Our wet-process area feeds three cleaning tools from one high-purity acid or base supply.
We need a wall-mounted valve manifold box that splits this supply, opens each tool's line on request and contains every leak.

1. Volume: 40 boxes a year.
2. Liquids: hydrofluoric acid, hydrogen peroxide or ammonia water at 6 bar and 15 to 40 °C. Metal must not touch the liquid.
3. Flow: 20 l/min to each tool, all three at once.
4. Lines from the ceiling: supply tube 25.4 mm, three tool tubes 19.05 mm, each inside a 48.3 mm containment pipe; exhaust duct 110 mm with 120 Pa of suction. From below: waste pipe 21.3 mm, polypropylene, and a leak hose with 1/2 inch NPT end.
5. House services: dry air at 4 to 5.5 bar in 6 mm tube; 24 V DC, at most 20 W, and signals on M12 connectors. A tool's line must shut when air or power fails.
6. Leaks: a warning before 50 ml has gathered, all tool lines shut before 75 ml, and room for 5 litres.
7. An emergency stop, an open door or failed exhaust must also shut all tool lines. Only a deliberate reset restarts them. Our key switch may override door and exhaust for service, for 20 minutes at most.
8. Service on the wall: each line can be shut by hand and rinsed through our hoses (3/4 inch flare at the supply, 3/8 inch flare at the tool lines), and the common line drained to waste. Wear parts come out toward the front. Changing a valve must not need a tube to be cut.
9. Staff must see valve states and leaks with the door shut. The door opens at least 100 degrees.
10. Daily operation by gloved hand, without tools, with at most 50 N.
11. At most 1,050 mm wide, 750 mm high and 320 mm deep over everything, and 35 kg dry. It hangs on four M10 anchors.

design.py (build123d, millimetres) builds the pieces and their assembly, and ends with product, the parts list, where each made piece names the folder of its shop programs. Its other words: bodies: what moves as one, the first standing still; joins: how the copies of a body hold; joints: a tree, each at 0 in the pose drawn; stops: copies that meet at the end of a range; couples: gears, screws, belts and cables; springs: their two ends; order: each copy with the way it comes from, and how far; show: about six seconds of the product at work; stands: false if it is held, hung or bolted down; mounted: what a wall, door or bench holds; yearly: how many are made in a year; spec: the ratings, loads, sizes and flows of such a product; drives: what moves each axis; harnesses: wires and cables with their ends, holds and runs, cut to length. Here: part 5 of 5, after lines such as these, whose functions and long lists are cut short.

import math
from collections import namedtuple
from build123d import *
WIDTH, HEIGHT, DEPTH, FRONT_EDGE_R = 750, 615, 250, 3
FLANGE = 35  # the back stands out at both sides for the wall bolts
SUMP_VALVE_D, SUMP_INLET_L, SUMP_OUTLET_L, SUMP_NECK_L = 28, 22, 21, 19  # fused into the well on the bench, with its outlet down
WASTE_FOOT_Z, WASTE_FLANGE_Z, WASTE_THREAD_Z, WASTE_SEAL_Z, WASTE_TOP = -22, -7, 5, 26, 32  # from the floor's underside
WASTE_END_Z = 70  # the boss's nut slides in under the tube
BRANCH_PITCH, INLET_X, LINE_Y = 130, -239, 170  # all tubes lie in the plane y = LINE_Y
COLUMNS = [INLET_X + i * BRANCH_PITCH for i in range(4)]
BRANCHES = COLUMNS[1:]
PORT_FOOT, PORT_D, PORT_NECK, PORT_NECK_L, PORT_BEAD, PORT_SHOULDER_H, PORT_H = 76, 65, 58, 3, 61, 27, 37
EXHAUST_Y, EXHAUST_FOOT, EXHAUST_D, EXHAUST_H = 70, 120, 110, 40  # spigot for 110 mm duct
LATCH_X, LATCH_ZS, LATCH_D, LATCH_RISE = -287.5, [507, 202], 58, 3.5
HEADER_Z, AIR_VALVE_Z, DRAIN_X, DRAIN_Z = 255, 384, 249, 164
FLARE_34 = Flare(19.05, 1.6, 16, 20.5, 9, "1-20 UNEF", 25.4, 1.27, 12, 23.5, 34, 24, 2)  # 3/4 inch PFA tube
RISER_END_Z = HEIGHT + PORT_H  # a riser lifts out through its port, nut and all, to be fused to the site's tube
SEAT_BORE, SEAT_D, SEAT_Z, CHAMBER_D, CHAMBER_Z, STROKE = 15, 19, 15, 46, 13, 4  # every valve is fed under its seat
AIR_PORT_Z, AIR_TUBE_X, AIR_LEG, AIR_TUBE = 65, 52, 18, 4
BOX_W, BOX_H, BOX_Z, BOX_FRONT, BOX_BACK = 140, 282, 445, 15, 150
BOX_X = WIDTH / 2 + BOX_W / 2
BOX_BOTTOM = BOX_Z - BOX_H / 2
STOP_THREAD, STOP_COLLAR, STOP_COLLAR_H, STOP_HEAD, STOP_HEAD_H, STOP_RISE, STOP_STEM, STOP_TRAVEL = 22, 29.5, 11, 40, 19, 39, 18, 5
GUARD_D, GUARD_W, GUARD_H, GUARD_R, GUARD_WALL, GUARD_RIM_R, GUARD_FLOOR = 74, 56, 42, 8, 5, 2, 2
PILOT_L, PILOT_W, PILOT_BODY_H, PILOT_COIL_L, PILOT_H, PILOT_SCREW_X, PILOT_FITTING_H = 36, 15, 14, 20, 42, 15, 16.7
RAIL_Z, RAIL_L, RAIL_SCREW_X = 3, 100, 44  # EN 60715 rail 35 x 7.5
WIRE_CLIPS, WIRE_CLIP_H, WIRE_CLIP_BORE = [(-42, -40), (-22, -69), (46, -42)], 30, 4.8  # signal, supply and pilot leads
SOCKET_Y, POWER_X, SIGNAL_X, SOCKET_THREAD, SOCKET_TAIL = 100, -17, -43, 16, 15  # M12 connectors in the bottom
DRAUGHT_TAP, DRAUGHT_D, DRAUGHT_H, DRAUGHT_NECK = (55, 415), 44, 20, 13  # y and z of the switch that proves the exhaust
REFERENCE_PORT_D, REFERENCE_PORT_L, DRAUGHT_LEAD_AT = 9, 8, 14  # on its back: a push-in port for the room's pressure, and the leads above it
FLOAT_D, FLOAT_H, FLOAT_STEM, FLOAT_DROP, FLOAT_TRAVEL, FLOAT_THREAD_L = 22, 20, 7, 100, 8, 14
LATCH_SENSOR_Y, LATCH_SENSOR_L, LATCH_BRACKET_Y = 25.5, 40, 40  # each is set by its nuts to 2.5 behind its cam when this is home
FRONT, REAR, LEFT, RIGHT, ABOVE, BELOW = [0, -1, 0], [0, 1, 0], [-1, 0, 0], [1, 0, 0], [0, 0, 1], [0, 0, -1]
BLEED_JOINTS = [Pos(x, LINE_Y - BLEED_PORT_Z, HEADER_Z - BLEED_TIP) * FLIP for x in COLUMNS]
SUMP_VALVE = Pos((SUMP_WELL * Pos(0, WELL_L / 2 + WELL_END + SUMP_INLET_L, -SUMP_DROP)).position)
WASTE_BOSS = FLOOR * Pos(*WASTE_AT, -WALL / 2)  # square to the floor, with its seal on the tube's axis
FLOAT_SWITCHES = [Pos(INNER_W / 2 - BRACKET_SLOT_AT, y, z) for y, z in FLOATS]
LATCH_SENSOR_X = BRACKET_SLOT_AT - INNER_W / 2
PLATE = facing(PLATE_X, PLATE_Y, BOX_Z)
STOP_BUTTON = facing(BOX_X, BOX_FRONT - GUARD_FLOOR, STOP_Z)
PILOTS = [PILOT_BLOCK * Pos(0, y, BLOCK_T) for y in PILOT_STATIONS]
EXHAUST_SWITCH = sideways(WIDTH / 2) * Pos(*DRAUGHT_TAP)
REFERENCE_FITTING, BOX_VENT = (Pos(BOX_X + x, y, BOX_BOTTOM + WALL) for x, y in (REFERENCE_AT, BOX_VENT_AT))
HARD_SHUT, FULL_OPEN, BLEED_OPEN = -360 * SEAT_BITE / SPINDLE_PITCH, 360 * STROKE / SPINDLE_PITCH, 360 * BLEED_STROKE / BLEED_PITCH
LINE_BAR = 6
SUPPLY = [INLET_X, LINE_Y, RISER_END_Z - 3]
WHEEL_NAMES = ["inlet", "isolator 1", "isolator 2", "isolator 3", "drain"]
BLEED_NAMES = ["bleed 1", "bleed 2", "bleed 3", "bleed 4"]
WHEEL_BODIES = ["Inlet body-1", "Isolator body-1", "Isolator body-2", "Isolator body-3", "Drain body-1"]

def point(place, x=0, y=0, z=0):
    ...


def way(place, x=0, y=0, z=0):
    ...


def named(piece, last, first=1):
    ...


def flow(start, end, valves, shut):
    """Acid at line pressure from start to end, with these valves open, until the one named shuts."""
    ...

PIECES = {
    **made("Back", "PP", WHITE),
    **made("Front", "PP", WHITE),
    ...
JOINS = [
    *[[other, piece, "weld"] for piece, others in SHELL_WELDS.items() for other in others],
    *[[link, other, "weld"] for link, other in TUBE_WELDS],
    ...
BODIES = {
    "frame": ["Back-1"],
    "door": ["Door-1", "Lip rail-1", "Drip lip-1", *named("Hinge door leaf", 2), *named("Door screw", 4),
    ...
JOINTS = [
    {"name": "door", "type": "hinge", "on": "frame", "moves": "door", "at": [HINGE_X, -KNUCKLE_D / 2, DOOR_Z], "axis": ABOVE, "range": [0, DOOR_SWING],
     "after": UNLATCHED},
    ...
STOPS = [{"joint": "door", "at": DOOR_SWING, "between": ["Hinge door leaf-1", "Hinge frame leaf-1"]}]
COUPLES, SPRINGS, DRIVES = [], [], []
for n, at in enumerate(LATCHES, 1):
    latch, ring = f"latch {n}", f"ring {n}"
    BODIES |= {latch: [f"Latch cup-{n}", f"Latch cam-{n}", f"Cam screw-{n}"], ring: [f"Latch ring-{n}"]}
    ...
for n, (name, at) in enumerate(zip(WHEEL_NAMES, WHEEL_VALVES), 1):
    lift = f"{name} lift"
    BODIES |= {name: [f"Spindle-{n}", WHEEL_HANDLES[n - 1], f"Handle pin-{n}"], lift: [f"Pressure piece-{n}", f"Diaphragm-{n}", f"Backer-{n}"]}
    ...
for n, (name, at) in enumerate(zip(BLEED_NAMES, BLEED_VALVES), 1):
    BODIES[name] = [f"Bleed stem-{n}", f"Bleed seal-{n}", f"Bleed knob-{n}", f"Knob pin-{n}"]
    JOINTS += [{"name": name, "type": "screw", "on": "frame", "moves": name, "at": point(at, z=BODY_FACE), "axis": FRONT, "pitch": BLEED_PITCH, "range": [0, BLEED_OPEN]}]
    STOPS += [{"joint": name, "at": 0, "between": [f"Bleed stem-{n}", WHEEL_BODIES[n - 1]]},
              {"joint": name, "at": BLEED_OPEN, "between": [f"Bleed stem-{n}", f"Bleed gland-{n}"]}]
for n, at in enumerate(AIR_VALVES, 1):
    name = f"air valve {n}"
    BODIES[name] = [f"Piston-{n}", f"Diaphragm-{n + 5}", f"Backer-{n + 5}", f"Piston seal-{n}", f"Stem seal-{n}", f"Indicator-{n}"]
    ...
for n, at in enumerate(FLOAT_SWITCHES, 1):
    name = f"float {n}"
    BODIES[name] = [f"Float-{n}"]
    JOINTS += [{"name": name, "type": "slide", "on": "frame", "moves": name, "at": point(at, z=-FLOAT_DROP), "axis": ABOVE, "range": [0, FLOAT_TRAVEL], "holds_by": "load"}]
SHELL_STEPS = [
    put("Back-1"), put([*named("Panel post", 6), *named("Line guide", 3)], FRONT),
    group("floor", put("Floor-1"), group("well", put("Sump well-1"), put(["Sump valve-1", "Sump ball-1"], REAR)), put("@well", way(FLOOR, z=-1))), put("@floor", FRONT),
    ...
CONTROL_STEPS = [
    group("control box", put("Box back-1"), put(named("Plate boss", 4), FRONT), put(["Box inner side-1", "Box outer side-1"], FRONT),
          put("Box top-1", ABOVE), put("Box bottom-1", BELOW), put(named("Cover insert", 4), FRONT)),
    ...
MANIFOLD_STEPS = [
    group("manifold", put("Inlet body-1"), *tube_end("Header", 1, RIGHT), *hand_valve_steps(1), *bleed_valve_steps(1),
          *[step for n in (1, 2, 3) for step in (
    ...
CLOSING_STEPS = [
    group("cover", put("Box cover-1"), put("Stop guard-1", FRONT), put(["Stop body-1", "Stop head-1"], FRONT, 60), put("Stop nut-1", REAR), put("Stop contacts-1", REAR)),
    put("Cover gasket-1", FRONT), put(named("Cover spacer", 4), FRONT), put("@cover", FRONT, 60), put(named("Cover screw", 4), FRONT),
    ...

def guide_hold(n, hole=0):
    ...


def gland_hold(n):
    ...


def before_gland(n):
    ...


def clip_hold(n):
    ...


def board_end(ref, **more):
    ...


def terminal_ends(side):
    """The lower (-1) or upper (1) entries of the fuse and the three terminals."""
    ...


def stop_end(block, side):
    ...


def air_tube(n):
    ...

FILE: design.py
def float_cable(name, n, ref, lengths, nets, amps):
    hole = 1 if n == 1 else -1
    to_low, to_high, to_gland, to_board = lengths
    return {"name": name, "after": "Power plug-1",
            "ends": {"board": board_end(ref, fitted_in_place=True, keyed="coding pin"),
                     "float": {"on": f"Float stem-{n}", "by": "lead", "at": point(FLOAT_SWITCHES[n - 1], z=FLOAT_THREAD_L), "out": ABOVE}},
            "holds": {"low": guide_hold(4, hole), "high": guide_hold(5, hole), "gland": gland_hold(3 + n)},
            "runs": [["float", to_low, "low", to_high, "high", to_gland, before_gland(n), "gland", to_board, "board"]],
            "cables": [{"kind": "2x0.25 white FEP cable", "d": 4, "from": "float", "to": "board",
                        "cores": [[nets[0], "1", "1", "brown", amps], [nets[1], "2", "2", "white", amps]]}]}


def latch_cable(name, n, ref, guides, lengths, nets):
    """The upper sensor's output supplies the lower one."""
    holds = {f"g{k}": guide_hold(k, hole) for k, hole in guides}
    return {"name": name, "after": "Power plug-1",
            "ends": {"board": board_end(ref, fitted_in_place=True, keyed="coding pin"),
                     "latch": {"on": f"Latch sensor-{n}", "by": "lead", "at": [LATCH_SENSOR_X, LATCH_SENSOR_Y + LATCH_SENSOR_L, LATCH_ZS[n - 1]], "out": REAR}},
            "holds": {**holds, "gland": gland_hold(5 + n)},
            "runs": [["latch", *[item for pair in zip(lengths, holds) for item in pair], lengths[-2], before_gland(2 + n), "gland", lengths[-1], "board"]],
            "cables": [{"kind": "3x0.14 white FEP cable", "d": 4, "from": "latch", "to": "board",
                        "cores": [[nets[0], "1", "1", "brown", 0.07], ["GND", "3", "2", "blue", 0.02], [nets[1], "4", "3", "black", 0.06]]}]}


STOP_CORES = [("HOLD_A", -1, 1, "red"), ("COIL_A", -1, -1, "orange"), ("HOLD_B", 1, 1, "violet"), ("COIL_B", 1, -1, "grey")]  # net, block, side, colour
SUPPLY_CORES = [("+24V_IN", 1, "brown"), ("GND", 3, "blue"), ("PERMIT_A", 2, "white"), ("PERMIT_B", 4, "black")]  # net, pin of the plug, colour
SIGNAL_CORES = [("REQ1", "white"), ("REQ2", "brown"), ("REQ3", "green"), ("RESET", "yellow"), ("DRY", "grey"), ("SECURE", "pink"), ("GND", "blue"), ("BYPASS", "red")]
HARNESSES = [
    *[air_tube(n) for n in (1, 2, 3)],
    {"name": "Supply", "after": "Power plug-1",
     "ends": {"plug": {"on": "Power plug-1", "by": "lead", "at": [BOX_X + POWER_X, SOCKET_Y, BOX_BOTTOM + SOCKET_TAIL], "out": ABOVE}, **terminal_ends(-1)},
     "holds": {"clip": clip_hold(2), "fan": {"at": point(PLATE, -10, RAIL_Z - 40, WIRE_CLIP_H + 4), "along": RIGHT}},
     "runs": [["plug", 60, "clip", 38, "fan"], *[["fan", length, f"t{n}"] for n, length in enumerate((27, 33, 38, 44), 1)]],
     "wires": [[net, f"plug.{pin}", f"t{n}.1", f"AWG20 {colour}", 0.5] for n, (net, pin, colour) in enumerate(SUPPLY_CORES, 1)]},
    {"name": "Feed", "after": "Power plug-1",
     "ends": {"board": board_end("J1", keyed="coding pin"), **terminal_ends(1)},
     "runs": [["board", 38, f"t{n}"] for n in (1, 2, 3, 4)],
     "wires": [[net, f"t{n}.1", f"board.{n}", f"AWG22 {colour}", 0.5] for n, (net, _, colour) in enumerate(SUPPLY_CORES, 1)]},
    {"name": "Signals", "after": "Signal socket-1",
     "ends": {"socket": {"on": "Signal socket-1", "by": "lead", "at": [BOX_X + SIGNAL_X, SOCKET_Y, BOX_BOTTOM + SOCKET_TAIL], "out": ABOVE},
              "board": board_end("J2", fitted_in_place=True)},
     "holds": {"clip": clip_hold(1)},
     "runs": [["socket", 90, "clip", 115, "board"]],
     "wires": [[net, f"socket.{n}", f"board.{n}", f"AWG24 {colour}", 0.05] for n, (net, colour) in enumerate(SIGNAL_CORES, 1)]},
    {"name": "Pilots", "after": "Power plug-1",
     "ends": {"board": board_end("J3"),
              **{f"y{n}": {"on": f"Pilot valve-{n}", "by": "lead", "at": point(at, PILOT_COIL_L / 2, 0, PILOT_H - 10), "out": RIGHT} for n, at in enumerate(PILOTS, 1)}},
     "holds": {"clip": clip_hold(3)},
     "runs": [["board", 134, "clip"], *[["clip", length, f"y{n}"] for n, length in enumerate((82, 62, 58), 1)]],
     "wires": [wire for n in (1, 2, 3) for wire in (["FEED", f"board.{2 * n - 1}", f"y{n}.1", "AWG24 red", 0.1], [f"PILOT{n}", f"board.{2 * n}", f"y{n}.2", "AWG24 black", 0.1])]},
    float_cable("Warning float", 1, "J4", (125, 148, 120, 70), ("REPORT", "DRY"), 0.02),
    float_cable("Shutdown float", 2, "J6", (105, 148, 140, 56), ("GUARD", "SAFE"), 0.04),
    latch_cable("Upper latch", 1, "J7", [(10, -1), (7, 1), (8, 1), (9, 1), (6, 1)], (90, 135, 301, 301, 120, 135, 48), ("+24V", "UPPER")),
    latch_cable("Lower latch", 2, "J8", [(11, 0), (10, 0), (7, 0), (8, 0), (9, 0), (6, 0)], (190, 203, 135, 301, 301, 135, 115, 43), ("UPPER", "LATCHED")),
    {"name": "Exhaust", "after": "Exhaust switch-1",
     "ends": {"board": board_end("J9", keyed="coding pin"),
              "switch": {"on": "Exhaust switch-1", "by": "lead", "at": point(EXHAUST_SWITCH, 0, DRAUGHT_LEAD_AT, DRAUGHT_NECK + DRAUGHT_H), "out": RIGHT}},
     "runs": [["switch", 110, "board"]],
     "wires": [["LATCHED", "board.1", "switch.1", "AWG24 brown", 0.05], ["CONTAINED", "board.2", "switch.2", "AWG24 white", 0.05]]},
    {"name": "Reference tube", "after": "Reference fitting-1",
     "ends": {"switch": {"on": "Exhaust switch-1", "by": "fitting", "at": point(EXHAUST_SWITCH, z=DRAUGHT_NECK + DRAUGHT_H + REFERENCE_PORT_L), "out": RIGHT},
              "room": {"on": "Reference fitting-1", "by": "fitting", "at": point(REFERENCE_FITTING, z=PILOT_FITTING_H), "out": ABOVE}},
     "runs": [["switch", 105, "room"]],
     "cables": [{"kind": "blue PU hose", "d": AIR_TUBE, "from": "switch", "to": "room"}]},
    {"name": "Stop", "after": "Power plug-1",
     "ends": {"board": board_end("J5", keyed="coding pin"), **{f"s{n}": stop_end(block, side) for n, (_, block, side, _) in enumerate(STOP_CORES, 1)}},
     "holds": {"fork": {"at": point(STOP_BUTTON, 30, 0, -45), "along": FRONT}},
     "runs": [["board", 130, "fork"], *[["fork", length, f"s{n}"] for n, length in enumerate((58, 58, 50, 50), 1)]],
     "wires": [[net, f"board.{n}", f"s{n}.1", f"AWG22 {colour}", 0.02] for n, (net, _, _, colour) in enumerate(STOP_CORES, 1)]},
]

product = {
    "name": "Chemical valve manifold box",
    "yearly": 40,
    "pieces": PIECES,
    "bodies": BODIES,
    "joins": JOINS,
    "joints": JOINTS,
    "stops": STOPS,
    "couples": COUPLES,
    "springs": SPRINGS,
    "drives": DRIVES,
    "harnesses": HARNESSES,
    "order": SHELL_STEPS + CONTROL_STEPS + MANIFOLD_STEPS + CLOSING_STEPS,
    "show": [
        {"move": {"ring 1": 90, "ring 2": 90}, "seconds": 0.2},
        {"move": {"latch 1": 90, "latch 2": 90}, "seconds": 0.3},
        {"move": {"door": 110}, "seconds": 0.9},
        {"move": {"drain": FULL_OPEN, **dict.fromkeys(BLEED_NAMES, BLEED_OPEN)}, "seconds": 0.6},
        {"move": {"drain": 0, **dict.fromkeys(BLEED_NAMES, 0)}, "seconds": 0.6},
        {"move": dict.fromkeys(WHEEL_NAMES[:4], FULL_OPEN), "seconds": 0.7},
        {"move": {"door": 0}, "seconds": 0.9},
        {"move": {"latch 1": 0, "latch 2": 0}, "seconds": 0.3},
        {"move": {"ring 1": 0, "ring 2": 0}, "seconds": 0.2},
        *[{"move": {f"air valve {n}": STROKE}, "seconds": 0.3} for n in (1, 2, 3)],
        {"move": {"float 1": FLOAT_TRAVEL}, "seconds": 0.2},
        {"move": {"float 2": FLOAT_TRAVEL, "stop button": STOP_TRAVEL}, "seconds": 0.2},
        {"move": {f"air valve {n}": 0 for n in (1, 2, 3)}, "seconds": 0.3},
        {"move": {"sump valve": 90, "float 1": 0, "float 2": 0}, "seconds": 0.3},
    ],
    "stands": False,
    "mounted": ["Back-1"],
    "spec": {
        "size": [WIDTH + FLANGE + BOX_W, DEPTH + GUARD_H - BOX_FRONT, HEIGHT + EXHAUST_H],
        "grams": 28000,
        "volts": 24, "watts": 12, "bar": LINE_BAR, "range_c": [15, 40], "meets": ["HF", "H2O2", "NH4OH"],
        "wetted": [*WHEEL_BODIES, *named("Air valve body", 3), *named("Diaphragm", 8), *named("Bleed stem", 4), *named("Bleed seal", 4),
                   "Flush cap-1", *named("Bleed cap", 3), *named("Header link", 4), *named("Branch link", 4), "Drain elbow-1", "Inlet riser-1",
                   *named("Outlet riser", 3), "Waste tube-1"],
        "mates": [["Inlet riser-1", "tube 25.4", [INLET_X, LINE_Y, RISER_END_Z], ABOVE],
                  *[[f"Outlet riser-{n}", "tube 19.05", [x, LINE_Y, RISER_END_Z], ABOVE] for n, x in enumerate(BRANCHES, 1)],
                  *[[f"Line port-{n}", "pipe socket 48.3", [x, LINE_Y, HEIGHT + PORT_H], ABOVE] for n, x in enumerate(COLUMNS, 1)],
                  ["Exhaust collar-1", "duct spigot 110"], ["Waste boss-1", "pipe socket 21.3", point(WASTE_BOSS, z=WASTE_FOOT_Z), way(WASTE_BOSS, z=-1)],
                  ["Sump valve-1", "1/2 NPT", point(SUMP_VALVE, z=-SUMP_OUTLET_L), BELOW], ["Inlet body-1", FLARE_34.standard, point(BLEED_JOINTS[0]), BELOW],
                  ["Power plug-1", "M12x1"], ["Signal socket-1", "M12x1"]],
        "flows": [*[flow(SUPPLY, [x, LINE_Y, RISER_END_Z - 3], {"inlet": FULL_OPEN, f"isolator {n}": FULL_OPEN, f"air valve {n}": STROKE}, shut)
                    for n, x, shut in zip((1, 2, 3), BRANCHES, ("air valve 1", "isolator 2", "inlet"))],
                  flow(SUPPLY, [DRAIN_X, LINE_Y, WASTE_END_Z + 3], {"inlet": FULL_OPEN, "drain": FULL_OPEN}, "drain")],
        "work": [{"drive": "inlet", "by": "hand", "out": "inlet lift", "travel": STROKE, "newtons": 500}],
        "loads": [{"in": body, "bar": LINE_BAR} for body in ("Inlet body-1", "Air valve body-1", "Inlet riser-1")],
    },
}
